Subject: Survey aircraft for our mapping crews

Hello,

We map quarries, forests and power lines with our own crews, and we run and repair all our aircraft ourselves. For the coming fleet we need 300 a year of one type: an unmanned fixed-wing survey aircraft that takes off and lands vertically, cruises on its wing and photographs straight down.

It must carry 1 kg of payload. Today's camera weighs 0.5 kg. Its body is 120 x 66 x 48 mm, its lens is 60 mm across and stands out 40 mm, and it has a 1/4-20 tripod socket in its base. We want 90 minutes in the air on one battery, with take-off and landing included. Our chargers and stores are set up for 12-cell lithium packs of 44.4 V, so please stay with that voltage.

One person unloads the aircraft from an estate car and has it ready in 15 minutes. It may weigh at most 11 kg with the full payload and span at most 2.7 m, because we often start from forest tracks. No packed piece may be longer than 1.7 m.

The sites are dusty and up to 35 °C; we don't fly in rain. The aircraft lands by itself on gravel or on stubble up to 80 mm high, sometimes hard and with some drift.

Most of our repair bills come from whatever sticks out and gets knocked. A crew must be able to exchange a damaged wing, tail or lifting rotor with its motor beside the car, with simple hand tools and no soldering. It should not be possible to fit a spare in the wrong place, since a mistake there costs us the whole aircraft.

Please tell us what you propose, and where you see risks.

Kind regards,
Head of flight operations

The designer's answer:

**What 11 kg asks for**

At the mass limit the aircraft weighs 108 N. I take three load cases from that. In hover, four rotors would lift 27 N each. In a gust I allow 3 g, or 324 N on the wing. For a hard landing I also allow 3 g, on the legs.

The first choice is how to get from hover to cruise. Tilting rotors save a motor, but each one needs a pivot, an actuator and flexing leads out where the dust and the knocks are, and one that jams loses the aircraft. A tail-sitter has no extra drives, but it stands tall on its tail in a drifting landing. I take four fixed lift rotors on two booms under the wing, and a fifth motor for cruise. The lift drives are dead weight in cruise, about 1.1 kg; in return nothing tilts.

**Wing and rotors share the same space**

A span of 2,400 mm with a chord of 274 mm at the root and 200 mm where the tip begins gives about 0.55 m². At 20 m/s and 11 kg the lift coefficient is 108 / (245 x 0.55) = 0.80, but the section's maximum, and so the margin to the stall, is still to be worked out.

The lift propellers are 16 inch, 203 mm in radius, with hubs 400 mm ahead of and behind the middle. The rear disc then begins 16 mm behind the wing's trailing edge in plan. An 18-inch propeller would overlap the edge by 10 mm. A V-tail passes behind the rear discs with just over 100 mm to spare in plan, and needs two surfaces where a conventional tail needs three.

Each lift motor gives about 25 N at 6,200 rpm for 0.55 N m, its continuous rating, and about 42 N at 8,000 rpm for 0.9 N m. Four make 168 N, 1.56 times the heaviest aircraft. At 11 kg the hover lies 8% above the continuous rating, and 13% at the rear, as the balance lies 20 mm aft. That stays open: the motor needs a short-time rating at 35 °C, or must grow. At my estimated 9.5 kg each rotor needs 23 N.

**The cruise motor and the ground**

A propeller in the nose would throw grit at the fuselage and disturb the airspeed probe, so the motor goes in the tail. Its shaft lies 172 mm above the ground. A propeller that clears the ground must stay under 344 mm across and loses about 30% of the disc. I keep 406 mm, with two blades that fold aft, and accept that open blades reach 31 mm below the feet. The motor therefore gets full power only above 5 m, and its controller parks the yoke level by an index sensor before landing. If that fails, a blade is lost; an interlock that halts the descent for one more try at parking isn't in the model yet.

The pack holds 14 Ah. With a fifth in reserve and three minutes of hover at 36 A, 9.4 Ah remain for cruise, or 6.3 A over 90 minutes. That is 278 W, of which the electronics take about 18 W; at 60% drive efficiency and 20 m/s the rest allows 7.8 N of drag, a lift-to-drag ratio of 12 at 9.5 kg. My supply list reckons with 4 A, which would need about 19, so I don't lean on it.

**Taking it apart without weakening it**

The wing splits at the fuselage. Two carbon joiners, 14 x 10 and 12 x 8 mm, run right through and past the booms, so the bending from lift and rotor thrust passes from wing to wing in the tubes, not through the fuselage's foam. At 3 g about 143 N acts on each panel, 0.54 m outside the fuselage's support: 77 N m. The larger joiner takes some 63% by its stiffness, and 49 N m / 199 mm³ is about 245 MPa. A tube with most fibres lengthwise should bear twice that; I want the supplier's figure. Full thrust of two rotors makes only 84 N x 0.31 m = 26 N m. Two snap latches keep each panel from sliding off, and its plug mates as it slides on. A tail has one spar, one pin, one latch and its own plug.

The rotor arms are what gets knocked, so each comes off behind a hand-tightened M25 collar, with motor and lead in it. A three-pole plug inside the coupling replaces soldering. Each arm has a key on top and a code pin at its own angle, and each socket has a slot for the key and one for that angle. An arm for another station stops at the mouth, so a motor can't end up turning the wrong way.

**Foam outside, a frame inside**

At 300 a year moulded bead foam suits fuselage, wings and tails: it is light, and one mould forms skin, spar beds and ducts together. Every pocket must open toward the parting face, so the fuselage splits at its centre plane and the wing's spars are closed in by glued covers. Foam can't carry point loads. Laser-cut plywood makes the frame, and aluminium plates take the joiners. Ribs and saddles are hollow, with wells and seats; they and the latches are sintered in nylon without tools. Couplings, clamps and motor mounts are turned or milled in 6061-T6, anodised against the carbon. The tail cone is injection moulded in ASA with a 1.5 mm wall; its core leaves forward.

The front legs are turned from glass-filled nylon, 9 mm thick above the foot and 16 mm at the socket. At 3 g each front foot takes about 128 N, which bends the leg to about 29 MPa. If one foot lands first that doubles, against roughly 100 MPa.

Four equal servos work the surfaces. An aileron at full deflection needs about 245 Pa x 0.0014 m³ x 0.5 = 0.17 N m; servo and linkage give 0.4 N m continuously.

**Power, leads and building order**

Five motors at 22 A make 110 A at worst, through a 150 A anti-spark plug; pulling it isolates every drive. Each controller has its own 30 A fuse. The lift controllers sit under the wing on a finned plate in the airstream, and the lift motors' leads run inside wing and booms. The radio's stop command and an arming button in the belly both cut the outputs.

The frame is built and wired first, then closed between the fuselage halves. Ribs, legs, cone and tail roots follow, then camera and motor. Wings, tails and arms are finished on the bench and only latched or screwed on. The camera drops out below on its plate after four screws.

**Check against the request**

- Payload of 1 kg: met for lift, 168 N against 108 N. It sits about 20 mm from the estimated centre of gravity, so going from 0.5 to 1 kg moves the balance by 1 mm. The bracket with a 1 kg camera is to be tested.
- Camera: met. The floor opening is 103 x 124 mm, and the lens ends 6 mm inside the belly.
- Mass: 9.5 kg with full payload, by estimate. Denser foam could bring it to about 10.8 kg, still under 11 but with little left. To be weighed.
- 90 minutes: to be tested; it hangs on that lift-to-drag ratio. A drag sum with legs and stopped rotors comes first; a shortfall needs a larger pack.
- 44.4 V: met, with 12 cells.
- Span: met, 2.4 of 2.7 m. Longest packed piece: met, the fuselage at 1.52 of 1.7 m with its blades folded aft.
- Stubble of 80 mm: met, with 109 mm under the rear leg's socket and 112 mm under the belly, as long as the rear propeller parks level.
- Landing by itself: to be tested, first the radar over stubble.
- Hard landing: to be tested. The front legs hold by calculation without drift; their block with its glue and screws, the tail frame, and the legs with drift are not worked out, and must be before release.
- Ready in 15 minutes: to be tested.
- Exchange in the field: met for wings, tails and arms, by latches and collars. Legs are glued in and are a bench repair.
- No spare in the wrong place: met for arms, wings, tails and lift propellers. With one screw pattern both hands of propeller would fit every hub, and marking alone won't stop a swap. So the clockwise hubs have their two screws on a 12 mm circle, the others on 14 mm. On the wrong hub each hole misses its thread by 1 mm, with less than 0.1 mm of play, and neither screw goes in. The four screws under the motor lie on 25 or 30 mm, or the swap would only move to the motors. That means two kinds of lift motor and of mount to buy and store. On the wrong side, a wing's or tail's latches find no catch. Not met for the lift controllers: their front and rear plugs are alike and must differ.
- Dust and 35 °C: to be tested. Motors and servos are unsealed; tape guards the leading edges. The lift controllers' heat in hover, without airstream, must be worked out; dust may call for seals.

One risk remains from the layout: with four rotors, a motor that fails in hover means a crash. The same holds while it speeds up to cruise or slows down from it, as the rotors still carry it then. The crew therefore draws a fence for each site, and the autopilot is set to keep every hover and both of these changes inside it. Everyone leaves the fence and a strip round it twice as wide as the hover is high, and at least 60 m: a fall from 30 m takes 2.5 s, so the strip covers 24 m/s, which is cruising speed with 4 m/s of wind behind it. Wing lift or more wind would carry it further, which must be worked out. This may rule out some narrow tracks, so the risk is not settled: does it suit your sites? If not, each arm needs a second motor and rotor.

design.py (build123d, millimetres) builds the pieces and their assembly, and ends with product, the parts list, where each made piece names the folder of its shop programs. Its other words: bodies: what moves as one, the first standing still; joins: how the copies of a body hold; joints: a tree, each at 0 in the pose drawn; stops: copies that meet at the end of a range; loops: pins that close a linkage; cables: drawn only; order: each copy with the way it comes from, and how far; show: about six seconds of the product at work; limbs: a latch, tab or flap that bends as part of its piece; yearly: how many are made in a year; spec: the ratings, loads, sizes and flows of such a product; drives: what moves each axis; tools: tool points with their payload; balances: it walks, flies, swims or balances. Part 1 of 4:

FILE: design.py
"""VTOL fixed-wing survey drone. x forward, y to the left wing, z up; x = 0 midway between the lift rotors."""

import math
from bisect import bisect
from collections import namedtuple
from functools import cache
from itertools import accumulate

from build123d import *


# ======================================== Sizes ========================================

UP, DOWN, AHEAD, AFT, OUT, IN = (0, 0, 1), (0, 0, -1), (1, 0, 0), (-1, 0, 0), (0, 1, 0), (0, -1, 0)

# ---- Fuselage: x, half width at the chine, belly, chine, back, fullness of the back
HULL = [
    (-740, 42, 129, 167, 213, 2.4), (-620, 54, 123, 160, 224, 2.6), (-450, 69, 117, 154, 241, 2.8), (-280, 82, 115, 153, 256, 3.0),
    (-100, 91, 113, 156, 270, 3.0), (50, 94, 112, 161, 278, 2.9), (150, 93, 113, 165, 276, 2.8), (250, 88, 117, 169, 265, 2.6),
    (330, 77, 123, 172, 247, 2.4), (390, 60, 133, 175, 223, 2.2), (430, 39, 149, 177, 201, 2.1), (453, 18, 165, 178, 187, 2.0),
    (462, 7, 173, 178, 182, 2.0), (464, 3, 176, 178, 180, 2.0),
]
CAVITY = [
    (-758, 25, 147, 169, 195, 2.2), (-700, 35, 138, 165, 206, 2.4), (-620, 44, 133, 160, 214, 2.6), (-450, 59, 127, 154, 231, 2.8),
    (-280, 70, 127, 153, 243, 3.0), (-100, 77, 127, 156, 256, 3.0), (50, 80, 126, 161, 264, 2.9), (150, 79, 127, 165, 262, 2.8),
    (250, 74, 131, 169, 251, 2.6), (330, 63, 137, 172, 233, 2.4), (350, 58, 140, 173, 227, 2.3),
]
SHOULDER = [(30, 8, 30, 0.03), (58, 8, 12, 0.016), (76, 3, 3, 0.004), (88, 0, 0, 0)]  # wing fillet: y, growth forward, aft and in thickness
STIFFENERS = [((-736, 26, 189), (-60, 74, 219)), ((-736, 23, 152), (-60, 74, 156))]  # upper and lower, from the tail frame to the side frame
STIFFENER_D, STIFFENER_LENGTH, STIFFENER_BED = 4, 678, 5  # the bed: half the height of its ridge in the foam
WALL, LEAD_IN = 1.4, 0.4  # printed walls; chamfer at the mouth of a seat
SLIP = 0.3  # play in the tail's printed joint, and round the board's lid
PILOT, TAPPING_CLEAR, M3_CLEAR, TRIPOD_CLEAR = 1.7, 2.5, 3.4, 6.6  # screw holes; the pilot is for a 2.2 tapping screw

# ---- Hatches
SEAM = 0.7
CANOPY_FRONT, CANOPY_REAR, CANOPY_CORNER, CANOPY_RAKE = (371, 198), (85, 232), 22, 25  # ends of the seat as (x, z)
CANOPY_LAND = [(115, 74), (200, 76), (280, 70), (340, 60), (370, 50)]  # x, half width
CANOPY_LIP = (150, 230, 58, 66)  # x and y of the two locating lips
Hatch = namedtuple("Hatch", "front rear half knob")  # ends of the seat as (x, z)
MID_HATCH, REAR_HATCH = Hatch((57, 263.5), (-113, 259.5), 40, -93), Hatch((-141, 255.5), (-284, 244), 44, -264)
CANOPY_KNOB, LEDGE, BOLT_THROW, BOLT_Z = (105, 266), 4, 6, -3.8
TAB, TONGUE_OUT = (32, 14, 2), 6  # plywood tongue and keeper
ANTENNA_X, ANTENNA_LENGTH = -34, 212
INLET = (392, 422, 12, 179)  # x from, x to, half width, floor

# ---- Wing and tail: span station, x of leading and trailing edge, height of leading and trailing edge
WING = [(88, 74, -200, 245, 235), (1040, 62, -138, 256, 251)]
WING_TIP = [WING[1], (1072, 60, -136, 257, 252), (1101, 54, -134, 258, 254), (1126, 41, -132, 260, 257), (1147, 19, -130, 261, 259),
            (1166, -14, -128, 262, 261), (1186, -68, -127, 264, 263), (1200, -114, -126, 265, 265)]
TAIL = [(30, -613, -835, 0, 0), (327, -684, -839, 0, 0)]
TAIL_TIP = [TAIL[1], (343, -690, -839, 0, 0), (358, -700, -839, 0, 0), (377, -722, -839, 0, 0), (391, -751, -839, 0, 0), (400, -790, -839, 0, 0), (405, -825, -839, 0, 0)]
WING_FOIL, TAIL_FOIL = (0.13, 0.03), (0.1, 0)  # thickness and camber, as parts of the chord
EDGE = 3.2  # trailing edges, thick enough for the beads to fill
ROOT_Y, JOINT_Y, RIB = 88, 118, 12
THRUST_Z, TAIL_ANGLE, TAIL_JOINT = 172, 37, 84
TAIL_PLACE = Pos(0, 0, THRUST_Z) * Rot(TAIL_ANGLE, 0, 0)
GUARD, INNER_GUARD, OUTER_GUARD, TAIL_GUARD = 0.3, (137, 348, 37), (415, 1038, 39), (98, 324, 24)  # from, to, depth
LIGHT_AT, LIGHT_R = (28, 1132), 17

Spar = namedtuple("Spar", "x d end")  # d: the sleeve; joiner and outer spar are 2 smaller
MAIN_SPAR, REAR_SPAR, SPAR_Z, SPAR_START, SLEEVE_END = Spar(20, 16, 880), Spar(-72, 14, 830), 254, 420, 470
JOINER = 2 * SPAR_START - 1  # both reach past the booms, lie loose between the outer spars, and are drawn out for transport
COVER_X, COVER_END, DUCT_X, DUCT_TOP = (-84, 34), 890, (-58, 6), 259
CELLS = [(200, 356, 262), (414, COVER_END - 8, 263.5)]  # the duct's roof is raised to 6 under the skin, to save weight: y from, y to, height
TAIL_SPAR_X, TAIL_SPAR_D, TAIL_SPAR, TAIL_PIN_X, TAIL_PLUG_X, STRIP = -748, 8, (12, 300), -646, -664, 16
TAIL_PLUG, TAIL_PLUG_NOSE, TAIL_LUG = (12, 6, 9), 5, (4, 19, 4.4)  # the socket's lug: its screw ahead of the plug's middle and in from the joint, its width
WING_LATCH_X, TAIL_LATCH_X = (2, -136), -696
LATCH_WIDTH, LATCH_SCREW_Z, LATCH_PLAY, LATCH_WELL = 12, -7.5, 0.5, (16, 20)
LATCH_SECTION = [(5, -1.65), (-13, -1.65), (-13, -0.5), (-22, -0.5), (-26, -2.2), (-26, -3.8), (2, -3.8), (3, -4.8), (3, -10.5), (5, -10.5)]  # out from the joint, above the skin
PLUG_X, PLUG_Z, PLUG_SEAT = -34, 249, 4.3
PLUG_FLANGE, PLUG_BACK, PLUG_WINDOW, PLUG_SCREWS, PLUG_POLES = (53, 12.5), (41.3, 10.7), (42.6, 11.6), 47.04, (-15.75, -8.9, 8.9, 15.75)  # D-sub 9W4, shell B of IEC 60807
TERMINAL, TERMINAL_AT, TERMINAL_SCREWS, TERMINAL_SOCKETS = (44, 26, 1.6), (PLUG_X, 165, 247), 37, (-12, -4.2, 4, 12.2)  # it hangs with its sockets down
LID, LID_DROP, LID_SEAT = (48, 46), 13.3, 1.5  # the terminal board's lid, in the wing's underside
ESC, ESC_TRAY, ESC_AT, ESC_SCREWS = (67, 31, 12), (130, 68, 13), (-26, 292, 236), (122, 60)
ESC_PLUGS, ESC_PLUG = {"Supply plug": 16, "Phase plug": 22}, (8, 16, 7)  # XT60 and MR60: width; height, body and nose
HEAT_BASE, FIN, FIN_PITCH, FINS = 1.5, (1.4, 9), 6, 15  # the fins run along the chord

Surface = namedtuple("Surface", "rows foil part start end rod servo hinges range")  # servo: ahead of and under the hinge
AILERON = Surface(WING, WING_FOIL, 0.77, 500, 1030, 570, (68, -15.5), range(526, 1030, 96), (-28, 22))
RUDDER = Surface(TAIL, TAIL_FOIL, 0.725, 102, 320, 150, (92, -11), (122, 211, 300), (-20, 28))
HINGE_DEPTH, HINGE_GAP, BEVEL = 2, 0.6, 15
KNUCKLE, SHANK, SHANK_HOLE, SHANK_DROP = (3.4, 4), (3, 17.5), 3.1, {1: 12, -1: 17}  # point hinges; the shanks dip into the fixed (1) and the moving foam (-1)
HORN_EYE, HORN_FOOT, SERVO_ARM = (-3, -25), (-26, -8, 5, -7.5), 17  # foot: x from, x to, half width, top
TORQUE_TUBE, TORQUE_TUBE_AT, TORQUE_TUBE_Y = (5, 4, 460), (-21.5, -8), 552  # in the aileron, behind and under the hinge
SERVO_MID, SERVO_LUGS, BALL_OFFSET, LINK = (8, -20), 38, 3.5, 16

# ---- Booms
BOOM_Y, BOOM_Z, BOOM_D, MOTOR_X = 385, 231, 20, 400
COLLAR_X = (78, -218)
SADDLE = [  # x, half width, bottom, widest line, top, fullness
    (-218, 15, 216, 231, 246, 2.0), (-180, 16.5, 215.8, 235, 247.5, 2.2), (-158, 17, 215.5, 238, 249.5, 2.4), (-120, 18.5, 215, 240, 252, 2.7),
    (-72, 21.5, 214, 240, 254, 3.1), (20, 21.5, 214, 240, 254, 3.1), (45, 20, 214.5, 238, 252, 2.8), (66, 16.5, 215.5, 233, 247.5, 2.2), (78, 15, 216, 231, 246, 2.0),
]
NOTCH_X = -158
CLAMP_HALF, CLAMP_SCREW_Y, CLAMP_GAP, CLAMP_WALL, CAP_LENGTH, CAP_EAR, CAP_BACK, CAP_HOLE = 17, 14, 0.4, 2, 16, 4.5, 11.5, 2.9
THREAD_D, THREAD_PITCH, SPIGOT_D, CONTACT_D, KEY_Z, STOP_Z = 25, 1.5, 18, 12.1, 8, 57  # arm coupling, along the arm from the saddle's end
CODES = {"front left": 70, "front right": 130, "rear left": -100, "rear right": -160}  # from the key on top to the code pin: an arm fits its own socket only
KEYWAY, KEY_HOLE, KEY_TIP, MOUNT_PIN_HOLE, SHAFT_ROOM = 3.1, 3.05, 11.2, 2.05, 10  # all pins are bonded in
SOCKET_PIN_Z, BOOM_PIN_DEPTH = -9, 3.5  # pins clock each socket on the boom, and the boom in its front clamp
SOCKET_Z, PLUG_ZS, COLLAR_D, COLLAR_ZS = (-36, -6, 2, 16), (4, 16, 19, 62), 29, (2, 15, 19, 33)
CONTACT_SEAT, PLUG_BORE, STUB_BORE, STUB_FLOOR = 18, 10.5, 14, 28  # the arm's contact stops on a shoulder; behind it the stub is drilled out
LEAD_WAY, LEAD_WAY_Z, LEAD_WAY_END = 5.5, -6.75, -21  # the phase lead leaves the mount in a groove, under the rim of the motor's bell
RING_GROOVE_D, RING_GROOVE_Z = 22.4, (24.5, 26.5)  # an O-ring 20 x 1.5, squeezed a fifth on the arm, keeps the collar from shaking loose
SLEEVE_D, SLEEVE_X, PLATE_R, PLATE_T, PLATE_FILLET, MOUNT_PIN_X = 23, (-64, -31, -29, -25), 24.5, 3, 3.5, -56  # sleeve: mouth, shoulder, floor, end
MOTOR_CIRCLE, PROP_SEAT, PROP_HUB = 25, 33.5, 5  # the circle is the pusher's, with four M3
LIFT_CIRCLE, PROP_SCREWS = {"CW": 25, "CCW": 30}, {"CW": 12, "CCW": 14}  # four M3 under the lift motor, two M3 in its hub: neither hand fits in the other's place
LIFT_BLADE = [(8, 15, 0, 4.6, 0), (22, 21, 12, 4.2, 0), (38, 35, 21, 3.6, 0), (56, 42, 20, 3.2, 0.5), (85, 38, 14, 2.8, 1.5), (125, 30, 10, 2.3, 3),
              (165, 22, 8, 1.8, 4), (192, 15, 7, 1.4, 5), (203, 7, 6, 1, 5.2)]  # radius, chord, pitch angle, thickness, rise
PROP_ANGLES = {"front left": -24, "front right": -50, "rear left": -54, "rear right": -29}

# ---- Tail cone and pusher; the pusher's sizes run aft from the firewall's inner face
CONE = [(-740, 42.4, 128.6, 167, 213.4, 2.4), (-800, 36.5, 135, 170, 207.5, 2.2), (-854, 29, 143, THRUST_Z, 201, 2.0)]
CONE_WALL, TENON = 1.5, 14  # the fuselage reaches that far into the cone
SCOOP = [(-740, 42.5, 11.5, 19), (-770, 37.5, 10.5, 15), (-800, 30, 8, 9)]  # x, y, width, height
FIREWALL_X, FIREWALL_D, FIREWALL_T, FIREWALL_CIRCLE = -851, 55, 2.5, 49.2
VENT_D, VENT_CIRCLE, VENT_HALF = 28, 70, 11  # four bites in the firewall's rim, and gaps in its seat, let the cooling air out round the motor
TUNNEL_X, TUNNEL_HALF, TUNNEL_ROOF, TUNNEL_WALL, DRAFT = (-843, -803), 6, 149.6, 1.9, 0.6  # keeps the pusher's leads off its bell
YOKE_HALF, YOKE_WIDTH, YOKE_Z, FORK, FORK_X, PIVOT_R, PIVOT_Z, SHAFT_END = 22, 19, (10, 12, 23), 8.6, 11.8, 17, 17, 31
YOKE_CORNER, SHAFT_D, BLADE_ROOT = 2.5, 6, 8  # a wave washer, pressed from 1.0 to 0.6, fills the rest of the fork; its 20 N hold twice the blade's own moment
PIVOT_D, PIVOT_SHANK, PIVOT_THREAD, PIVOT_CLEAR = 3, 15, (2, 4), 3.05  # a shoulder screw, whose ground shank lies in both cheeks
SPINNER = [(27, 8), (26, 17), (22, 29), (14, 42), (4.5, 51)]
PUSHER_BLADE = [(20, 7.6, 0, 9.4, 0), (32, 12, 25, 7.5, 0), (50, 23, 31, 5.6, 0), (78, 30, 24, 4.4, 0), (115, 27, 17, 3.2, 0), (155, 19, 13, 2.2, 0), (178, 11, 11, 1.5, 0), (186, 4, 10, 1, 0)]
YOKE_ANGLE, BLADE_FOLDS, FOLD_RANGE = 35, (80, 32), 90
CHECK_FOLD = 40  # for turning the pusher slowly on the ground. Open blades reach below the legs: it runs in the air only, and is parked level before the landing

# ---- Legs and probe
FOOT_AT, FOOT_D, LEG_SPLAY, LEG_ZS, LEG_DS = (179, 131, 5), 28, 36, (0, 8, 141, 161), (6, 9, 16)
LEG_BLOCK, LEG_SOCKET_D, LEG_WEB, TRAY_SCREW_Y = (139, 203, 64), 24, 8, 52
TRAY_SCREWS = [(x, side * TRAY_SCREW_Y) for x in (LEG_BLOCK[0] + 10, LEG_BLOCK[1] - 10) for side in (1, -1)]
BUTTON_AT, BUTTON_D, BUTTON_WELL, BUTTON_PANEL, LEG_LEAD_WAY = (157, 0, 117.5), 12, 22, 2, (13, 134, 7)  # sunk in the belly, between the legs; the way: y, z, size
SKID_AT, SKID_D, SKID_SPIGOT, SKID_RAKE, SKID_ZS = (-769, 0, 8.5), 17, 14, 29, (120, 142)
SKID_BLOCK = (-722, -668, 14, 145)
TAIL_FRAME_X, TAIL_FRAME_WALL, TAIL_SOCKET_Y = (-740, -690), 1.6, (10, 34)  # the box over the rear leg, and the seats of the tail roots in it
PITOT_Z, PITOT_X, PITOT_BLOCK = 129, (342, 434), (336, 382, 6, 138)

# ---- Plywood frame and what it carries
PLY, PLAY, BAY_HALF, FLOOR_Z = 3, 0.2, 72, 146
FRONT_WALL_X, REAR_WALL_X, AFT_WALL_X = 63, -112, -275  # rear faces
SIDE_FRAME = [(-112, 146), (66, 146), (66, 225), (38, SPAR_Z), (-88, SPAR_Z), (-112, 235)]
SPAR_PLATE = [(-96, 234), (42, 234), (42, 246), (27, 265), (12, 265), (-77, 262.3), (-96, 246)]
SPAR_PLATE_T, SPAR_PLATE_SCREWS = 2, [(-88, 242), (-2, 242), (34, 241)]
BULKHEAD, AFT_BULKHEAD = [(55, 137), (72, 146), (72, 225)], [(56, 137), (70, 146), (70, 205), (48, 235)]  # y, z of one half
AFT_WINDOW = [(48, 155), (48, 201), (30, 224)]  # the pusher's XT60 plug is drawn back over its sill
FINGER_Z, FLOOR_FINGERS, SHELF_TAB = (175, 205), [(-85, -55), (10, 40)], (18, 38)
CABLE_WINDOW = (-54, -14, 241, 256)
BELLY_X, BELLY_HALF, BELLY_SCREWS = (-85, 55), 64, [(x, y) for x in (-76, 46) for y in (-45, 45)]
CAMERA, CAMERA_Z, TRIPOD_Z, BRACKET_SCREWS = (66, 120, 48), 158, 184, [(-52, -15), (-52, 15)]
BRACKET_T, BRACKET_WIDTH, BRACKET_FOOT, BRACKET_TOP = 2, 50, 28, 198
BATTERY, BATTERY_X, TRAY_END, STRAP_X, STRAP = (205, 84, 72), 145, 352, (215, 290), (20, 1.2)
GRIP, GRIP_Y = (195, 12, 1), 34.5  # two silicone strips keep the battery where it is set for balance
QS8_Z, QS8_BODY, QS8_SCREWS = 212, (26, 13.5), 38  # the battery's plug
BOARD, STACK_X, STACK_HOLES, SPACER, PILLAR, DECK_T = (110, 76, 1.6), -195, (100, 66), 6, 30, 2  # board and decks pass the rear hatch
BATTERY_PADS, OUTLET_XS, OUTLET_PITCH = [(44, 7), (44, -7)], (0, 19), 7.2  # plus, minus; two XT60 outlets on each side, one aft
SENSE_AT, REGULATOR_PLUG_AT, REGULATOR_AT = (-34, -31), (-32, 32), (-238, 47)
DAMPERS = (64, 30)
RADAR, PUSHER_ESC = (-160, -120, 20, 114), (-366, -294, 17, 115)
COMPASS_AT, COMPASS_SHELF = (-440, 0, 212), (40, 104)  # far from the pusher's supply, with only foam over it


# ======================================== Plain bodies ========================================

def block(x0, x1, y0, y1, z0, z1):
    return Solid.make_box(abs(x1 - x0), abs(y1 - y0), abs(z1 - z0), Plane((min(x0, x1), min(y0, y1), min(z0, z1))))


def rod(start, end, d):
    start, end = Vector(start), Vector(end)
    return Solid.make_cylinder(d / 2, (end - start).length, Plane(start, z_dir=end - start))


def post(x, y, z0, z1, d):
    return rod((x, y, z0), (x, y, z1), d)


def lead_in(mouth, inward, d):
    return Solid.make_cone(d / 2 + LEAD_IN, d / 2, LEAD_IN, Plane(mouth, z_dir=inward))


def slab(outline, y0, y1):
    """An outline of (x, z), drawn out along y."""
    return Solid.extrude(Face(Wire.make_polygon([(x, y0, z) for x, z in outline])), (0, y1 - y0, 0))


def bar(outline, x0, x1):
    """An outline of (y, z), drawn out along x."""
    return Solid.extrude(Face(Wire.make_polygon([(x0, y, z) for y, z in outline])), (x1 - x0, 0, 0))


def both_sides(half):
    return half + [(-a, b) for a, b in reversed(half)]


def corners(length, width):
    return [(x * length / 2, y * width / 2) for x in (-1, 1) for y in (-1, 1)]


def on_circle(d, count=4, first=45):
    return [(d / 2 * math.cos(a), d / 2 * math.sin(a)) for a in (math.radians(first + k * 360 / count) for k in range(count))]


def aimed(point, along, across=None):
    """A place with its z along a direction."""
    return Plane(point, x_dir=across, z_dir=along).location


def cut(*bodies):
    for body in bodies:
        add(body, mode=Mode.SUBTRACT)


def turn(profile):
    """Adds a body of revolution about z, from corners (r, z)."""
    with BuildSketch(Plane.XZ) as section:
        Polygon(*profile, align=None)
    revolve(section.sketch, Axis.Z)


def raise_up(sketch, z0, z1, mode=Mode.ADD):
    extrude(Pos(0, 0, z0) * sketch, z1 - z0, dir=(0, 0, 1), mode=mode)


def pad(length, width, radius, at=(0, 0)):
    with BuildSketch() as outline:
        with Locations(at):
            RectangleRounded(length, width, radius)
    return outline.sketch


def holes(places, d):
    with Locations(*places):
        Circle(d / 2, mode=Mode.SUBTRACT)


def window(x0, x1, y0, y1, radius=0, mode=Mode.SUBTRACT):
    with Locations(((x0 + x1) / 2, (y0 + y1) / 2)):
        if radius:
            RectangleRounded(abs(x1 - x0), abs(y1 - y0), radius, mode=mode)
        else:
            Rectangle(abs(x1 - x0), abs(y1 - y0), mode=mode)


def mirrored(piece):
    with BuildPart() as p:
        add(mirror_image(piece))
    return p.part


def mirror_image(shape):
    return shape.mirror(Plane.XZ)


def pair(body):
    return [body, mirror_image(body)]


# ======================================== Skin ========================================

def smooth(rows, parts):
    """Rows at those parts of the length, on curves that pass through the given ones and never overshoot them."""
    steps = [math.hypot(b[0] - a[0], max(abs(v - u) for u, v in zip(a[1:4], b[1:4]))) for a, b in zip(rows, rows[1:])]
    rates = [[(v - u) / h for u, v in zip(a, b)] for a, b, h in zip(rows, rows[1:], steps)]
    slopes = [rates[0], *([2 * p * q / (p + q) if p * q > 0 else 0 for p, q in zip(a, b)] for a, b in zip(rates, rates[1:])), rates[-1]]
    marks, out = [0, *accumulate(steps)], []
    for s in (marks[-1] * f for f in parts):
        k = min(bisect(marks, s), len(steps)) - 1
        t, h = (s - marks[k]) / steps[k], steps[k]
        out.append([(1 + 2 * t) * (1 - t) ** 2 * a + t * (1 - t) ** 2 * h * p + t * t * (3 - 2 * t) * b + t * t * (t - 1) * h * q
                    for a, b, p, q in zip(rows[k], rows[k + 1], slopes[k], slopes[k + 1])])
    return out


def evenly(count):
    return [k / (count - 1) for k in range(count)]


def between(rows, at):
    """The row at that station, on a straight line between its neighbours."""
    k = min(max(bisect([r[0] for r in rows], at), 1), len(rows) - 1)
    t = (at - rows[k - 1][0]) / (rows[k][0] - rows[k - 1][0])
    return [a + (b - a) * t for a, b in zip(rows[k - 1], rows[k])]


def round_section(x, half, belly, chine, back, full, crease=1.0):
    """A full back and a belly that meet at the widest line, in a chine if there is a crease."""
    edges = []
    for high, power, lean in ((back - chine, full, 0.04 * crease), (belly - chine, full + (2.3 - full) * crease, 0.5 * crease)):
        lean, turns = min(lean * abs(high), 0.3 * half), [k * math.pi / 400 for k in range(401)]
        rise = [math.sin(t) ** (2 / power) if 0 < k < 400 else 0 for k, t in enumerate(turns)]
        fine = [Vector(x, (half - lean * r) * math.copysign(abs(math.cos(t)) ** (2 / power), math.cos(t)), chine + high * r) for t, r in zip(turns, rise)]
        run = [0, *accumulate((b - a).length for a, b in zip(fine, fine[1:]))]
        spots = [(bisect(run, s := run[-1] * k / 12) - 1, s) for k in range(1, 12)]
        points = [fine[0], *(fine[i] + (fine[i + 1] - fine[i]) * ((s - run[i]) / (run[i + 1] - run[i])) for i, s in spots), fine[-1]]
        ways = [Vector(0, -lean, way * high).normalized() * (run[-1] / 12) for way in (1, -1)]
        edges.append(Edge.make_spline(points, ways, parameters=list(range(13)), scale=False))
    return Wire(edges)


@cache
def hull():
    """The fuselage's skin; its sections close up toward the nose."""
    return Solid.make_loft([round_section(*row) for row in smooth(HULL, [0.25 * f + 0.75 * math.sin(f * math.pi / 2) for f in evenly(29)])])


@cache
def cowl(wall):
    """The tail cone's skin, in which the chine runs out."""
    return Solid.make_loft([round_section(x, half - wall, belly + wall, chine, back - wall, full, crease) for (x, half, belly, chine, back, full), crease in zip(CONE, (1, 0.5, 0))])


@cache
def cavity():
    return Solid.make_loft([round_section(*row) for row in smooth(CAVITY, evenly(20))])


def foil_point(row, foil, part, side, lift=0.0):
    """x and z at that part of the chord, on the upper (1) or lower (-1) skin of a four-digit section."""
    _, front, rear, nose, tail = row
    chord, (thick, camber) = front - rear, foil
    half = 5 * thick * chord * (0.2969 * part ** 0.5 - 0.126 * part - 0.3516 * part ** 2 + 0.2843 * part ** 3 - 0.1036 * part ** 4)
    mean = camber * chord * (1 - ((part - 0.4) / (0.4 if part < 0.4 else 0.6)) ** 2)
    return front - part * chord, nose + (tail - nose) * part + mean + side * (half + EDGE / 2 * part ** 0.5 + lift)


def foil_curve(row, foil, depth=1.0):
    turns = [k / 12 * depth ** 0.5 for k in range(-12, 13)]
    points = [foil_point(row, foil, t * t, math.copysign(1, t)) for t in turns]
    return Edge.make_spline([(x, row[0], z) for x, z in points], parameters=turns)


def foil_section(row, foil):
    skin = foil_curve(row, foil)
    return Wire([skin, Edge.make_line(skin @ 1, skin @ 0)])


def panel(rows, foil, start, end):
    return Solid.make_loft([foil_section(between(rows, y), foil) for y in (start, end)], ruled=True)


def panel_room(rows, foil, start, end):
    """The hollow of a rib."""
    def section(y):
        upper, lower = (Edge.make_spline([(x, y, z) for x, z in (foil_point(between(rows, y), foil, (0.12 + 0.83 * f) ** 2, side, -WALL) for f in evenly(12))]) for side in (1, -1))
        return Wire([upper, Edge.make_line(upper @ 1, lower @ 1), lower, Edge.make_line(lower @ 0, upper @ 0)])
    return Solid.make_loft([section(start), section(end)], ruled=True)


def tip_rows(tip):
    return smooth(tip, evenly(12))


def tipped_panel(rows, tip, foil, start):
    return panel(rows, foil, start, tip[0][0]).fuse(Solid.make_loft([foil_section(row, foil) for row in tip_rows(tip)]))


@cache
def wing_skin():
    return tipped_panel(WING, WING_TIP, WING_FOIL, JOINT_Y + RIB)


@cache
def tail_skin():
    return tipped_panel(TAIL, TAIL_TIP, TAIL_FOIL, TAIL_JOINT + RIB)


@cache
def fuselage_skin():
    """The hull with the left wing's fillet and the tail cone's tenon."""
    _, front, rear, nose, tail = WING[0]
    tenon = cowl(CONE_WALL + 0.1) & block(CONE[0][0] - TENON, 0, -60, 60, 100, THRUST_Z - 9)
    return hull().fuse(tenon, Solid.make_loft([foil_section((y, front + ahead, rear - aft, nose, tail), (WING_FOIL[0] + more, WING_FOIL[1])) for y, ahead, aft, more in SHOULDER]))


def skin_slope(rows, foil, y, part):
    (x0, z0), (x1, z1) = (foil_point(between(rows, y), foil, part + step, 1) for step in (0.01, -0.01))
    return math.degrees(math.atan2(z1 - z0, x1 - x0))


def latch_place(rows, foil, y, x):
    """On the upper skin at a joint: x outward along the span, z out of the skin."""
    row = between(rows, y)
    part = (row[1] - x) / (row[1] - row[2])
    return Pos(x, y, foil_point(row, foil, part, 1)[1]) * Rot(0, -skin_slope(rows, foil, y, part), 0) * Rot(0, 0, 90)


def hinge_place(surface, y):
    """On a control surface's hinge line, under the upper skin: x forward, y along the line."""
    def point(station):
        x, z = foil_point(between(surface.rows, station), surface.foil, surface.part, 1, -HINGE_DEPTH)
        return Vector(x, station, z)
    along = (point(surface.end) - point(surface.start)).normalized()
    forward = along.cross(Vector(0, 0, 1)).normalized()
    return aimed(point(y), forward.cross(along), forward)


def leaf_places(surface, way):
    """Each hinge's shank lies along x: forward in the fixed foam (1), or aft in the control surface (-1)."""
    return [hinge_place(surface, y) * Rot(0, way * SHANK_DROP[way], 0) for y in surface.hinges]


def surface_wedge(surface, side, before=0, after=0):
    """All behind the hinge line: the control surface (-1), or the room in which it swings (1)."""
    place, gap, depth = hinge_place(surface, surface.start), side * HINGE_GAP, 45
    length = (hinge_place(surface, surface.end).position - place.position).length
    outline = [(gap, 20), (gap, -1.5), (gap + side * depth * math.tan(math.radians(BEVEL)), -1.5 - depth), (-75, -1.5 - depth), (-75, 20)]
    return place * slab(outline, -before, length + after)


def knuckle_notches(surface):
    length, width = KNUCKLE[0] / 2 + 0.8, KNUCKLE[1] / 2 + 0.4
    return [hinge_place(surface, y) * block(-length, length, -width, width, -30, 10) for y in surface.hinges]


def shank_holes(surface, way):
    """Drilled after moulding."""
    return [place * rod((0, 0, 0), (way * (SHANK[1] + 0.5), 0, 0), SHANK_HOLE) for place in leaf_places(surface, way)]


def servo_place(surface):
    return hinge_place(surface, surface.rod) * Pos(surface.servo[0], 0, surface.servo[1])


def servo_pockets(surface):
    place = servo_place(surface)
    return [place * block(SERVO_MID[0] - 24.2, SERVO_MID[0] + 24.2, SERVO_MID[1] - 17.2, SERVO_MID[1] + 17.2, -25, 6), place * block(-19, 19, -3, 8, -25, 5)]


def horn_pockets(surface):
    """For the horn's foot and its blade."""
    (x0, x1, half, top), place = HORN_FOOT, hinge_place(surface, surface.rod)
    return [place * block(x0, x1, -half, half, top - 25, top), place * block(x1 - 1, 0, -1.2, 1.2, top - 25, top - 3.5)]


def seat_place(front, rear, x):
    """On a hatch's seat at x: its own x forward along the seat."""
    return Pos(x, 0, between([rear, front], x)[1]) * Rot(0, -math.degrees(math.atan2(front[1] - rear[1], front[0] - rear[0])), 0)


def stiffener_bed(ends):
    """A ridge on the foam's inside, from the aft bulkhead to the tail frame."""
    start, end = (Vector(between(ends, x)) for x in (TAIL_FRAME_X[1] - 2, AFT_WALL_X + 1))
    return Solid.extrude(Face(Wire.make_polygon([start + (0, y, z) for y, z in ((-1, -STIFFENER_BED), (30, -STIFFENER_BED), (30, STIFFENER_BED), (-1, STIFFENER_BED))])), end - start)


def stiffener_groove(ends, x0, x1, reach):
    """Round at its floor, and open inboard (reach < 0) or outboard."""
    start, end = (Vector(between(ends, x)) for x in (x0, x1))
    along = (end - start).normalized()
    with BuildSketch(Plane(start, x_dir=Vector(OUT) - along * along.Y, z_dir=along)) as section, Locations((reach / 2, 0)):
        SlotCenterToCenter(abs(reach), STIFFENER_D + 0.1)
    return Solid.extrude(section.sketch.face(), end - start)


def tail_frame_box(inset, x0, x1):
    """Its corners hold the four stiffeners."""
    def section(x):
        (_, upper_y, upper_z), (_, lower_y, lower_z) = (between(ends, x) for ends in STIFFENERS)
        out, beyond = STIFFENER_D / 2 + 0.4 - inset, STIFFENER_D - inset
        return Wire.make_polygon([(x, y, z) for y, z in both_sides([(lower_y + out, lower_z - beyond), (upper_y + out, upper_z + beyond)])])
    return Solid.make_loft([section(x0), section(x1)], ruled=True)


FOOT_PLACE = Pos(FOOT_AT[0], FOOT_AT[1], 0) * Rot(0, 0, 90)
LEG_IN_FOOT = Pos(0, 0, FOOT_AT[2]) * Rot(0, -LEG_SPLAY, 0)
SKID_PLACE = Pos(*SKID_AT) * Rot(0, SKID_RAKE, 0)
WING_LATCHES = [latch_place(WING, WING_FOIL, JOINT_Y, x) for x in WING_LATCH_X]
TAIL_LATCH = latch_place(TAIL, TAIL_FOIL, TAIL_JOINT, TAIL_LATCH_X)
TAIL_SCREW = Pos(TAIL_PLUG_X + TAIL_LUG[0], TAIL_JOINT - TAIL_LUG[1], 8.6)
TORQUE_TUBE_PLACE = hinge_place(AILERON, TORQUE_TUBE_Y) * Pos(TORQUE_TUBE_AT[0], 0, TORQUE_TUBE_AT[1])
CANOPY_LATCH = Pos(CANOPY_KNOB[0], 0, CANOPY_KNOB[1])
CANOPY_TONGUE = seat_place(CANOPY_FRONT, CANOPY_REAR, CANOPY_FRONT[0])
ANTENNA_PLACE = Pos(seat_place(MID_HATCH.front, MID_HATCH.rear, ANTENNA_X).position + Vector(0, 0, 1.5))


# ======================================== Foam pieces (EPO) ========================================

def canopy_prism(inset):
    """The canopy's outline from the side, drawn right across."""
    (x0, z0), (x1, z1) = CANOPY_FRONT, CANOPY_REAR
    with BuildSketch(Plane.XZ) as outline:
        Polygon((x1 + inset, z1 + inset), (x0 - inset, z0 + inset), (x0 - inset + 110 * math.tan(math.radians(CANOPY_RAKE)), z0 + 110), (x1 + inset, z0 + 110), align=None)
        fillet(outline.vertices().group_by(Axis.X)[0].sort_by(Axis.Y)[0], CANOPY_CORNER - inset)
    return Solid.extrude(Pos(0, -130, 0) * outline.sketch.face(), (0, 260, 0))


def hatch_prism(hatch, inset):
    (x0, z0), (x1, z1) = (between([hatch.rear, hatch.front], x) for x in (hatch.front[0] - inset, hatch.rear[0] + inset))
    return slab([(x0, z0), (x0 + 4, z0 + 40), (x1 - 8, z1 + 40), (x1, z1)], inset - hatch.half, hatch.half - inset)


def battery_room():
    return block(BATTERY_X - 5, TRAY_END + 1, -46, 46, FLOOR_Z - PLY, FLOOR_Z + BATTERY[2] + 3)


@cache
def fuselage_pockets():
    """All that the core of the left half forms; each is open toward the centre plane."""
    tongue = block(-24, TONGUE_OUT + 2, -TAB[0] / 2 - 0.3, TAB[0] / 2 + 0.3, -TAB[2] - 4, 0)
    keeper = block(-21 - TAB[1], 0, -TAB[0] / 2, TAB[0] / 2, -12, 0)
    pockets = [cavity().cut(*map(stiffener_bed, STIFFENERS)), canopy_prism(0), CANOPY_TONGUE * tongue, CANOPY_LATCH * keeper, battery_room(),
               block(CANOPY_LIP[0] - 6, CANOPY_LIP[1] + 6, -5, CANOPY_LIP[3], 205, 240)]
    for hatch in (MID_HATCH, REAR_HATCH):
        opening = [hatch.front, hatch.rear, (hatch.rear[0], 215), (hatch.front[0], 215)]
        pockets += [hatch_prism(hatch, 0), slab(opening, -5, hatch.half - LEDGE), seat_place(hatch.front, hatch.rear, hatch.front[0]) * tongue,
                    seat_place(hatch.front, hatch.rear, hatch.knob) * keeper]
    pockets += [
        slab(SIDE_FRAME, -5, BAY_HALF + PLY),  # camera bay
        slab(SPAR_PLATE, -5, BAY_HALF),
        *(rod((x, -5, z), (x, BAY_HALF + PLY + 2.5, z), 7.5) for x, z in SPAR_PLATE_SCREWS),
        block(REAR_SPAR.x - 14, MAIN_SPAR.x + 18, -5, MID_HATCH.half, 240, 270),
        *(bar(both_sides(BULKHEAD), x, x + PLY) for x in (FRONT_WALL_X, REAR_WALL_X)),
        bar(both_sides(AFT_BULKHEAD), AFT_WALL_X, AFT_WALL_X + PLY),
        block(FRONT_WALL_X, 310, -5, 50.5, FLOOR_Z - PLY - 3, FLOOR_Z + 4),  # tray and straps
        block(LEG_BLOCK[0] - 8, LEG_BLOCK[1] + 8, -5, TRAY_SCREW_Y + 6.5, FLOOR_Z - PLY, FLOOR_Z + 4),
        block(BELLY_X[0] - 0.5, BELLY_X[1] + 0.5, -5, BELLY_HALF + 0.5, 95, FLOOR_Z + 1),
        block(CABLE_WINDOW[0], CABLE_WINDOW[1], -5, ROOT_Y + 5, *CABLE_WINDOW[2:]),
        *(rod((spar.x, -5, SPAR_Z), (spar.x, ROOT_Y + 5, SPAR_Z), spar.d - 1.9) for spar in (MAIN_SPAR, REAR_SPAR)),
        block(LEG_BLOCK[0], LEG_BLOCK[1], -5, LEG_BLOCK[2], 95, FLOOR_Z - PLY),
        block(SKID_BLOCK[0], SKID_BLOCK[1], -5, SKID_BLOCK[2], 95, SKID_BLOCK[3] + 5),
        tail_frame_box(0, TAIL_FRAME_X[0] - 3, TAIL_FRAME_X[1]),
        block(PITOT_BLOCK[0], PITOT_BLOCK[1], -5, PITOT_BLOCK[2], 95, PITOT_BLOCK[3]),
        block(240, PITOT_BLOCK[0] + 1, -5, 4, PITOT_Z - 2, FLOOR_Z),  # hoses
        block(PITOT_BLOCK[0], TRAY_END + 1, -5, PITOT_BLOCK[2], PITOT_Z, FLOOR_Z),
        *(block(x0, x1, -5, half, 95, 140) for x0, x1, half, _ in (RADAR, PUSHER_ESC)),
        Pos(*COMPASS_AT) * block(-26, 26, -5, 26, -DECK_T, 16),
        Pos(*COMPASS_AT) * block(-COMPASS_SHELF[0] / 2, COMPASS_SHELF[0] / 2, -5, COMPASS_SHELF[1] / 2, -DECK_T, 0),
        block(INLET[0], INLET[1], -5, INLET[2], INLET[3], 240),
        block(TRAY_END - 5, INLET[0] + 1, -5, INLET[2] - 2, INLET[3] + 1, INLET[3] + 9),  # cooling duct
        rod((TAIL_PLUG_X, -5, 203), (TAIL_PLUG_X, 60, 203), 10),  # tail servo lead
        *(stiffener_groove(ends, TAIL_FRAME_X[1] - 3, ends[1][0] + 1, -16) for ends in STIFFENERS),
    ]
    return pockets


@cache
def make_fuselage_left():
    with BuildPart() as p:
        add(fuselage_skin())
        split(bisect_by=Plane.XZ, keep=Keep.BOTTOM)
        cut(*fuselage_pockets())
    return p.part


def make_fuselage_right():
    return mirrored(make_fuselage_left())


def knob_slot(place):
    return Solid.extrude(Pos(place.position + (BOLT_THROW / 2 - 0.5, 0, -5)) * pad(BOLT_THROW + 8, 6.6, 3.2).face(), (0, 0, 30))


def canopy_hollow():
    return cavity() & block(92, 400, -CANOPY_LIP[2], CANOPY_LIP[2], 180, 300)


def canopy_pockets():
    return [canopy_hollow(), battery_room(), CANOPY_LATCH * block(-25, 16, -7, 7, -45, 0), knob_slot(CANOPY_LATCH)]


def canopy_lands():
    """What the canopy rests on, its two lips, and the seat of its tongue."""
    land = [(x, y, between([CANOPY_REAR, CANOPY_FRONT], x)[1]) for x, y in CANOPY_LAND + [(x, -y) for x, y in reversed(CANOPY_LAND)]]
    x0, x1, y0, y1 = CANOPY_LIP
    return [Solid.extrude(Face(Wire.make_polygon(land)), (0, 0, 2)), *(block(x0, x1, side * y0, side * (y1 - 0.3), 208, 230) for side in (1, -1))]


def make_canopy():
    with BuildPart() as p:
        add(hull())
        add(canopy_prism(SEAM), mode=Mode.INTERSECT)
        add(canopy_lands())
        cut(*canopy_pockets())
    return p.part


def hatch_pockets(hatch):
    pockets = [knob_slot(seat_place(hatch.front, hatch.rear, hatch.knob))]
    if hatch is MID_HATCH:
        pockets += [ANTENNA_PLACE * block(-15, 15, -15, 15, -10, 0), ANTENNA_PLACE * post(0, 0, -1, 25, 11.5)]
    return pockets


def top_hatch(hatch):
    with BuildPart() as p:
        add(hull())
        add(hatch_prism(hatch, SEAM), mode=Mode.INTERSECT)
        cut(*hatch_pockets(hatch))
    return p.part


def make_middle_hatch():
    return top_hatch(MID_HATCH)


def make_rear_hatch():
    return top_hatch(REAR_HATCH)


def belly_prism():
    return block(*BELLY_X, -BELLY_HALF, BELLY_HALF, 80, FLOOR_Z - PLY)


def belly_holes():
    lens_port = Solid.make_cone(46, 33, 45, Plane((0, 0, FLOOR_Z - 47)))
    return [lens_port, *(post(x, y, 99, FLOOR_Z - 2, 8) for x, y in BELLY_SCREWS + BRACKET_SCREWS)]


def make_belly_cover():
    with BuildPart() as p:
        add(hull())
        add(belly_prism(), mode=Mode.INTERSECT)
        cut(*belly_holes())
    return p.part


def spar_channels():
    channels = []
    for spar in (MAIN_SPAR, REAR_SPAR):
        channels += [rod((spar.x, JOINT_Y, SPAR_Z), (spar.x, SLEEVE_END + 1, SPAR_Z), spar.d + 0.1), rod((spar.x, SPAR_START, SPAR_Z), (spar.x, spar.end + 1, SPAR_Z), spar.d - 1.9)]
    return channels


def boom_groove():
    """Along the wing's underside, and through its trailing edge."""
    radius = THREAD_D / 2 + 1.3
    return [rod((90, BOOM_Y, BOOM_Z), (-200, BOOM_Y, BOOM_Z), 2 * radius), block(-200, 90, BOOM_Y - radius, BOOM_Y + radius, 205, BOOM_Z),
            block(-200, NOTCH_X, BOOM_Y - 17.2, BOOM_Y + 17.2, 205, 275)]


def lens_room():
    return post(*LIGHT_AT, 225, 290, 2 * LIGHT_R)


@cache
def wing_pockets():
    """All that is open to the underside."""
    clamps = [rod((spar.x, BOOM_Y - CLAMP_HALF - 0.2, SPAR_Z), (spar.x, BOOM_Y + CLAMP_HALF + 0.2, SPAR_Z), spar.d + 2 * CLAMP_WALL + 0.2) for spar in (MAIN_SPAR, REAR_SPAR)]
    lead = Solid.extrude(Face(Wire.make_polygon([(x, y, 225) for x, y in [(-2, 860), (2, 860), (2, 1010), (LIGHT_AT[0] + 2, 1090), (LIGHT_AT[0] + 2, LIGHT_AT[1]),
                                                                          (LIGHT_AT[0] - 2, LIGHT_AT[1]), (LIGHT_AT[0] - 2, 1090), (-2, 1010)]])), (0, 0, 38))
    aft, front = DUCT_X
    cells = [slab([(aft, SPAR_Z), (front, SPAR_Z), (front, top), (aft + 24, top), (aft, top - 2.5)], y0, y1) for y0, y1, top in CELLS]
    return [block(*COVER_X, JOINT_Y, COVER_END, 205, SPAR_Z), *spar_channels(), block(*DUCT_X, JOINT_Y, COVER_END - 8, 205, DUCT_TOP), *cells, *clamps, *boom_groove(),
            lead, lens_room(), surface_wedge(AILERON, 1, 1, 1), *knuckle_notches(AILERON)]


@cache
def make_wing_left():
    with BuildPart() as p:
        add(wing_skin())
        cut(*wing_pockets())
        cut(*shank_holes(AILERON, 1))
    return p.part


def make_wing_right():
    return mirrored(make_wing_left())


def cover_prism(inner):
    y0, y1 = (JOINT_Y, BOOM_Y - CLAMP_HALF - 0.2) if inner else (BOOM_Y + CLAMP_HALF + 0.2, COVER_END)
    return block(*COVER_X, y0, y1, 205, SPAR_Z)


def cover_pockets(inner):
    """What is open to the top, and what to the underside."""
    if inner:
        window = Pos(*ESC_AT) * block(-ESC_TRAY[1] / 2, ESC_TRAY[1] / 2, -ESC_TRAY[0] / 2, ESC_TRAY[0] / 2, -25, ESC_TRAY[2])
        lid = Pos(*TERMINAL_AT) * block(-LID[0] / 2, LID[0] / 2, -LID[1] / 2, LID[1] / 2, -30, 0)
        return [*spar_channels(), block(*DUCT_X, JOINT_Y, BOOM_Y, 239.5, 270)], [window, lid]
    lead = servo_place(AILERON) * block(5, 25, -58, -36, -25, 14)
    return [*spar_channels(), block(*DUCT_X, BOOM_Y, 516, 244, 270), block(*DUCT_X, 600, COVER_END - 8, 249, 270)], [*servo_pockets(AILERON), lead]


@cache
def spar_cover(inner):
    above, below = cover_pockets(inner)
    with BuildPart() as p:
        add(wing_skin())
        add(cover_prism(inner), mode=Mode.INTERSECT)
        cut(*above, *below)
    return p.part


def make_inner_cover_left():
    return spar_cover(True)


def make_inner_cover_right():
    return mirrored(spar_cover(True))


def make_outer_cover_left():
    return spar_cover(False)


def make_outer_cover_right():
    return mirrored(spar_cover(False))


def surface_skin(surface):
    return panel(surface.rows, surface.foil, surface.start - 15, surface.end + 6)


def surface_pockets(surface):
    """The horn's seat, the hinges' notches, and in the aileron the groove of its torque tube."""
    pockets = [*horn_pockets(surface), *knuckle_notches(surface)]
    if surface is AILERON:
        r, end = TORQUE_TUBE[0] / 2 + 0.05, TORQUE_TUBE[2] + 1
        pockets += [TORQUE_TUBE_PLACE * rod((0, -1, 0), (0, end, 0), 2 * r).fuse(block(-r, r, -1, end, -25, 0))]
    return pockets


def control_surface(surface):
    with BuildPart() as p:
        add(surface_skin(surface))
        add(surface_wedge(surface, -1), mode=Mode.INTERSECT)
        cut(*surface_pockets(surface))
        cut(*shank_holes(surface, -1))
    return p.part


@cache
def make_aileron_left():
    return control_surface(AILERON)


def make_aileron_right():
    return mirrored(make_aileron_left())


@cache
def make_ruddervator_left():
    return control_surface(RUDDER)


def make_ruddervator_right():
    return mirrored(make_ruddervator_left())


def tail_channel():
    return rod((TAIL_SPAR_X, TAIL_JOINT, 0), (TAIL_SPAR_X, TAIL_SPAR[1] + 1, 0), TAIL_SPAR_D + 0.1)


def strip_prism():
    return block(TAIL_SPAR_X - STRIP / 2, TAIL_SPAR_X + STRIP / 2, TAIL_JOINT, TAIL_SPAR[1] + 6, -35, 0)


@cache
def tail_pockets():
    """All that is open to the lower face."""
    lead = block(TAIL_PLUG_X - 12, TAIL_PLUG_X + 3, TAIL_JOINT, 125, -35, 2.5)
    return [strip_prism(), tail_channel(), *servo_pockets(RUDDER), lead, surface_wedge(RUDDER, 1, 15, 1), *knuckle_notches(RUDDER)]


@cache
def make_tail_left():
    with BuildPart() as p:
        add(tail_skin())
        cut(*tail_pockets())
        cut(*shank_holes(RUDDER, 1))
    return p.part


def make_tail_right():
    return mirrored(make_tail_left())


@cache
def make_spar_strip_left():
    with BuildPart() as p:
        add(tail_skin())
        add(strip_prism(), mode=Mode.INTERSECT)
        cut(tail_channel())
    return p.part


def make_spar_strip_right():
    return mirrored(make_spar_strip_left())


# ======================================== Tail cone (ASA, injection moulded) ========================================

def scoops(wall):
    return pair(Solid.make_loft([Plane.YZ.offset(x) * pad(w - 2 * wall, h - 2 * wall, 3.8 - wall, (y, THRUST_Z + 2)).wire() for x, y, w, h in SCOOP]))


def lead_tunnel():
    """Walls and roof along the cone's floor; they thin toward their open, forward end."""
    def section(x, grow):
        half, roof = TUNNEL_HALF + grow, TUNNEL_ROOF - TUNNEL_WALL + grow
        return Wire.make_polygon([(x, y, z) for y, z in both_sides([(half, 120), (half, roof)])])
    x0, x1 = FIREWALL_X + 2, TUNNEL_X[1]
    taper = (x1 - x0) * math.tan(math.radians(DRAFT))
    outside, inside = (Solid.make_loft([section(x0, start), section(x1, end)], ruled=True) for start, end in ((TUNNEL_WALL, TUNNEL_WALL - taper), (0, taper)))
    return outside.cut(inside)


def cone_room():
    """The hollow, less the four bosses for the firewall's screws and the leads' tunnel."""
    bosses = []
    for angle in range(45, 360, 90):
        place = Pos(FIREWALL_X, 0, THRUST_Z) * Rot(angle, 0, 0) * aimed((0, FIREWALL_CIRCLE / 2, 0), AHEAD, OUT)
        bosses += [place * Solid.make_cone(2.4, 2.2, 7), place * Solid.make_loft([Pos(4, 0, z) * Wire.make_rect(8, w) for z, w in ((0, 1.5), (6, 1.2))])]
    return (cowl(CONE_WALL) & block(FIREWALL_X + 2, 0, -60, 60, 100, 240)).cut(*bosses, lead_tunnel())


def socket_slots():
    """For the tail roots' spar sockets."""
    half, front = TAIL_SPAR_D / 2 + WALL + 0.1, CONE[0][0] + 1
    with BuildSketch(Plane.XZ.offset(-33)) as slot:
        with Locations((TAIL_SPAR_X, 0)):
            Circle(half)
        Polygon((TAIL_SPAR_X, -half), (front, -half - 0.4), (front, half + 0.4), (TAIL_SPAR_X, half), align=None)
    return pair(TAIL_PLACE * Solid.extrude(slot.sketch.face(), (0, 13, 0)))


def firewall_seat():
    end = CONE[-1][0] - 1
    pilots = (rod((end, y, THRUST_Z + z), (FIREWALL_X + 7, y, THRUST_Z + z), PILOT) for y, z in on_circle(FIREWALL_CIRCLE))
    seat, motor, rim = (rod((end, 0, THRUST_Z), (x, 0, THRUST_Z), d) for x, d in ((FIREWALL_X, FIREWALL_D + 0.3), (FIREWALL_X + 2, 43.6), (FIREWALL_X + 2, FIREWALL_D - 1)))
    vents = (rim & block(end, 0, -y, y, THRUST_Z - z, THRUST_Z + z) for y, z in ((VENT_HALF, FIREWALL_D), (FIREWALL_D, VENT_HALF)))
    lead_exit = block(end, TUNNEL_X[0], 0.3 - TUNNEL_HALF, TUNNEL_HALF - 0.3, TUNNEL_ROOF - 3, TUNNEL_ROOF + 2)
    return [seat, motor, *vents, *pilots, lead_exit]


def make_tail_cone():
    """The pusher's cowl, with its two air scoops."""
    with BuildPart() as p:
        add([cowl(0), *scoops(0)])
        cut(cone_room(), *scoops(CONE_WALL))
        cut(*socket_slots(), *firewall_seat())
    return p.part


# ======================================== Printed pieces ========================================

def catch_housing(place):
    return place * block(-30, 0, -LATCH_WELL[1] / 2 - WALL, LATCH_WELL[1] / 2 + WALL, -8.6, 3)


def catch_cuts(place):
    """The tunnel that a latch slides into, and the finger well in which its button rises."""
    catch, (length, width) = LATCH_SECTION[1][0] + LATCH_PLAY, LATCH_WELL
    return [place * block(catch - length, 1, -6.3, 6.3, -7.2, -1.6), place * block(catch - length, catch, -width / 2, width / 2, -4, 3)]


def latch_housing(place):
    return place * block(0, RIB, -7.5, 7.5, -12, 3)


def latch_cuts(place):
    return [place * block(-1, 5, -6.2, 6.2, -10.7, -1.6), place * rod((4, 0, LATCH_SCREW_Z), (RIB + 1, 0, LATCH_SCREW_Z), PILOT)]


def plug_place(way):
    """The seat of the socket in the root rib (-1), or of the plug in the wing's rib (1); z points at the joint."""
    return aimed((PLUG_X, JOINT_Y + way * PLUG_SEAT, PLUG_Z), (0, -way, 0), (1, 0, 0))


def plug_boss(place, below):
    x, y = (size / 2 + 0.4 + WALL for size in PLUG_FLANGE)
    return place * block(-x, x, -max(y, below), y, -6, PLUG_SEAT)


def plug_cuts(place):
    (x, y), (back_x, back_y) = (size / 2 + 0.4 for size in PLUG_FLANGE), (size / 2 for size in PLUG_WINDOW)
    return [place * block(-x, x, -y, y, 0, PLUG_SEAT + 1), place * block(-back_x, back_x, -back_y, back_y, -10, 0), *(place * post(k * PLUG_SCREWS / 2, 0, -8, 0, PILOT) for k in (-1, 1))]


def spar_boss(x, z, y0, y1, d):
    return [rod((x, y0, z), (x, y1, z), d + 2 * WALL + 0.2), block(x - WALL / 2, x + WALL / 2, y0, y1, z - 30, z + 30)]


@cache
def make_root_rib_left():
    keep = [plug_boss(plug_place(-1), 0), *map(catch_housing, WING_LATCHES)]
    for spar in (MAIN_SPAR, REAR_SPAR):
        keep += spar_boss(spar.x, SPAR_Z, ROOT_Y - 2, JOINT_Y, spar.d - 2)
    with BuildPart() as p:
        add(panel(WING, WING_FOIL, ROOT_Y, JOINT_Y))
        cut(panel_room(WING, WING_FOIL, ROOT_Y - 1, JOINT_Y - WALL).cut(*keep))
        for spar in (MAIN_SPAR, REAR_SPAR):
            cut(rod((spar.x, ROOT_Y - 1, SPAR_Z), (spar.x, JOINT_Y + 1, SPAR_Z), spar.d - 1.8), lead_in((spar.x, JOINT_Y, SPAR_Z), IN, spar.d - 1.8))
        cut(*plug_cuts(plug_place(-1)), *catch_cuts(WING_LATCHES[0]), *catch_cuts(WING_LATCHES[1]))
    return p.part


def make_root_rib_right():
    return mirrored(make_root_rib_left())

@cache
def make_wing_rib_left():
    end = JOINT_Y + RIB
    keep = [plug_boss(plug_place(1), 20), *map(latch_housing, WING_LATCHES)]
    for spar in (MAIN_SPAR, REAR_SPAR):
        keep += spar_boss(spar.x, SPAR_Z, JOINT_Y, end + 2, spar.d)
    x, y, z = TERMINAL_AT
    rails, half, underside = (x - TERMINAL_SCREWS / 2, x + TERMINAL_SCREWS / 2), 3, PLUG_Z + PLUG_WINDOW[1] / 2 + 0.2
    keep += [block(rail - half, rail + half, JOINT_Y, end + 2, underside, z + 30) for rail in rails]
    with BuildPart() as p:
        add(panel(WING, WING_FOIL, JOINT_Y, end))
        cut(panel_room(WING, WING_FOIL, JOINT_Y + WALL, end + 1).cut(*keep))
        for spar in (MAIN_SPAR, REAR_SPAR):
            cut(rod((spar.x, JOINT_Y - 1, SPAR_Z), (spar.x, end + 1, SPAR_Z), spar.d + 0.2), lead_in((spar.x, end, SPAR_Z), IN, spar.d + 0.2))
        for rail in rails:  # the terminal board hangs under them
            add([block(rail - half, rail + half, end, y + half, underside, DUCT_TOP), post(rail, y, z, underside, 2 * half - 0.4)])
            cut(post(rail, y, z, DUCT_TOP, PILOT))
        cut(*plug_cuts(plug_place(1)), *latch_cuts(WING_LATCHES[0]), *latch_cuts(WING_LATCHES[1]))
    return p.part


def make_wing_rib_right():
    return mirrored(make_wing_rib_left())


def tail_joint_bosses(y0, y1):
    x, z = (size / 2 + SLIP / 2 + WALL for size in TAIL_PLUG[:2])
    return [*spar_boss(TAIL_SPAR_X, 0, y0, y1, TAIL_SPAR_D), *spar_boss(TAIL_PIN_X, 0, max(y0, TAIL_JOINT - 16), y1, 5),
            block(TAIL_PLUG_X - x, TAIL_PLUG_X + x, max(y0, TAIL_JOINT - TAIL_PLUG[2] - 2), y1, -z, z)]


def tail_joint_holes(y0, y1):
    """The pin is bonded in the rib; in the root it has a slot along the chord, which takes up the two pieces' scatter. Plug and socket each stop on a floor."""
    with BuildSketch(Plane.XZ.offset(-TAIL_JOINT)) as outline:
        SlotCenterToCenter(1, 4 + SLIP)
    slot = Solid.extrude(outline.sketch.face(), (0, -14, 0))
    (half_x, half_z), depth = (size / 2 + SLIP / 2 for size in TAIL_PLUG[:2]), TAIL_PLUG[2]
    return [rod((TAIL_SPAR_X, y0, 0), (TAIL_SPAR_X, y1, 0), TAIL_SPAR_D + SLIP), Pos(TAIL_PIN_X, 0, 0) * slot, rod((TAIL_PIN_X, TAIL_JOINT, 0), (TAIL_PIN_X, TAIL_JOINT + 10, 0), 4 + SLIP),
            block(TAIL_PLUG_X - half_x, TAIL_PLUG_X + half_x, TAIL_JOINT - depth, TAIL_JOINT + depth, -half_z, half_z),
            block(TAIL_PLUG_X - 4.8, TAIL_PLUG_X + 2, TAIL_JOINT - depth - 3, TAIL_JOINT + RIB + 1, -2, 2)]


@cache
def make_tail_rib_left():
    end = TAIL_JOINT + RIB
    with BuildPart() as p:
        add(panel(TAIL, TAIL_FOIL, TAIL_JOINT, end))
        cut(panel_room(TAIL, TAIL_FOIL, TAIL_JOINT + WALL, end + 1).cut(latch_housing(TAIL_LATCH), *tail_joint_bosses(TAIL_JOINT, end + 2)))
        cut(*tail_joint_holes(TAIL_JOINT - 1, end + 1), *latch_cuts(TAIL_LATCH))
    return p.part


def make_tail_rib_right():
    return mirrored(make_tail_rib_left())


def make_latch():
    """A snap arm; its button is pressed down to draw the wing or tail."""
    with BuildPart() as p:
        with BuildSketch(Plane.XZ):
            Polygon(*LATCH_SECTION, align=None)
        extrude(amount=LATCH_WIDTH / 2, both=True)
        with Locations(aimed((0, 0, LATCH_SCREW_Z), AHEAD)):
            Hole(TAPPING_CLEAR / 2)
    return p.part


@cache
def make_tail_root_left():
    """Glued on the fuselage and the cone; its spar socket is bonded in the tail frame. A sunk screw holds the servo's socket by its lug."""
    x, y, lug, half = TAIL_SCREW.position.X, TAIL_SCREW.position.Y, TAIL_LUG[2] / 2 + SLIP / 2, TAIL_PLUG[1] / 2 + SLIP / 2
    room = panel_room(TAIL, TAIL_FOIL, 20, TAIL_JOINT - WALL).cut(catch_housing(TAIL_LATCH), *tail_joint_bosses(10, TAIL_JOINT), post(x, y, half, 20, 7.4))
    to_tail = TAIL_PLACE.inverse()
    with BuildPart() as p:
        add(panel(TAIL, TAIL_FOIL, 26, TAIL_JOINT))
        cut(room)
        cut(to_tail * hull(), to_tail * cowl(0))
        add(rod((TAIL_SPAR_X, TAIL_SOCKET_Y[0], 0), (TAIL_SPAR_X, 50, 0), TAIL_SPAR_D + 2 * WALL))
        cut(*tail_joint_holes(TAIL_SPAR[0], TAIL_JOINT + 1), *catch_cuts(TAIL_LATCH), block(x - lug, x + lug, y, TAIL_JOINT, -half, half))
        cut(TAIL_SCREW * post(0, 0, 0, 5, 4.6), TAIL_SCREW * post(0, 0, -8, 0, TAPPING_CLEAR))
        cut(lead_in((TAIL_SPAR_X, TAIL_JOINT, 0), IN, TAIL_SPAR_D + SLIP), lead_in((TAIL_PIN_X, TAIL_JOINT, 0), IN, 4 + SLIP))
    return p.part


def make_tail_root_right():
    return mirrored(make_tail_root_left())


def make_spinner():
    (base_r, base), (tip_r, tip) = SPINNER[0], SPINNER[-1]
    with BuildPart() as p:
        with BuildSketch(Plane.XZ):
            with BuildLine():
                inside = [(r - 1.5, z) for r, z in SPINNER[:-2]] + [(12.1, 42), (5, 48)]
                Spline(*SPINNER)
                Spline(*inside)
                Line((base_r, base), inside[0])
                Polyline(inside[-1], (5, SHAFT_END - 3), (3.15, SHAFT_END - 3), (3.15, SHAFT_END), (1.7, SHAFT_END), (1.7, SHAFT_END + 5), (3.1, SHAFT_END + 5), (3.1, tip), (tip_r, tip))
            make_face()
        revolve(axis=Axis.Z)
        for way in (1, -1):
            cut(block(way * 9.5, way * 30, -4.8, 4.8, YOKE_Z[1] - 0.6, tip), rod((way * PIVOT_R, 0, PIVOT_Z), (way * PIVOT_R, way * 30, PIVOT_Z), 6.2),
                block(way * 19, way * 30, -YOKE_WIDTH / 2 - 0.3, YOKE_WIDTH / 2 + 0.3, YOKE_Z[1] + 4, YOKE_Z[2] + 0.5))
    return p.part


def saddle_body(rows):
    return Pos(0, BOOM_Y, 0) * Solid.make_loft([round_section(*row, crease=0) for row in rows])
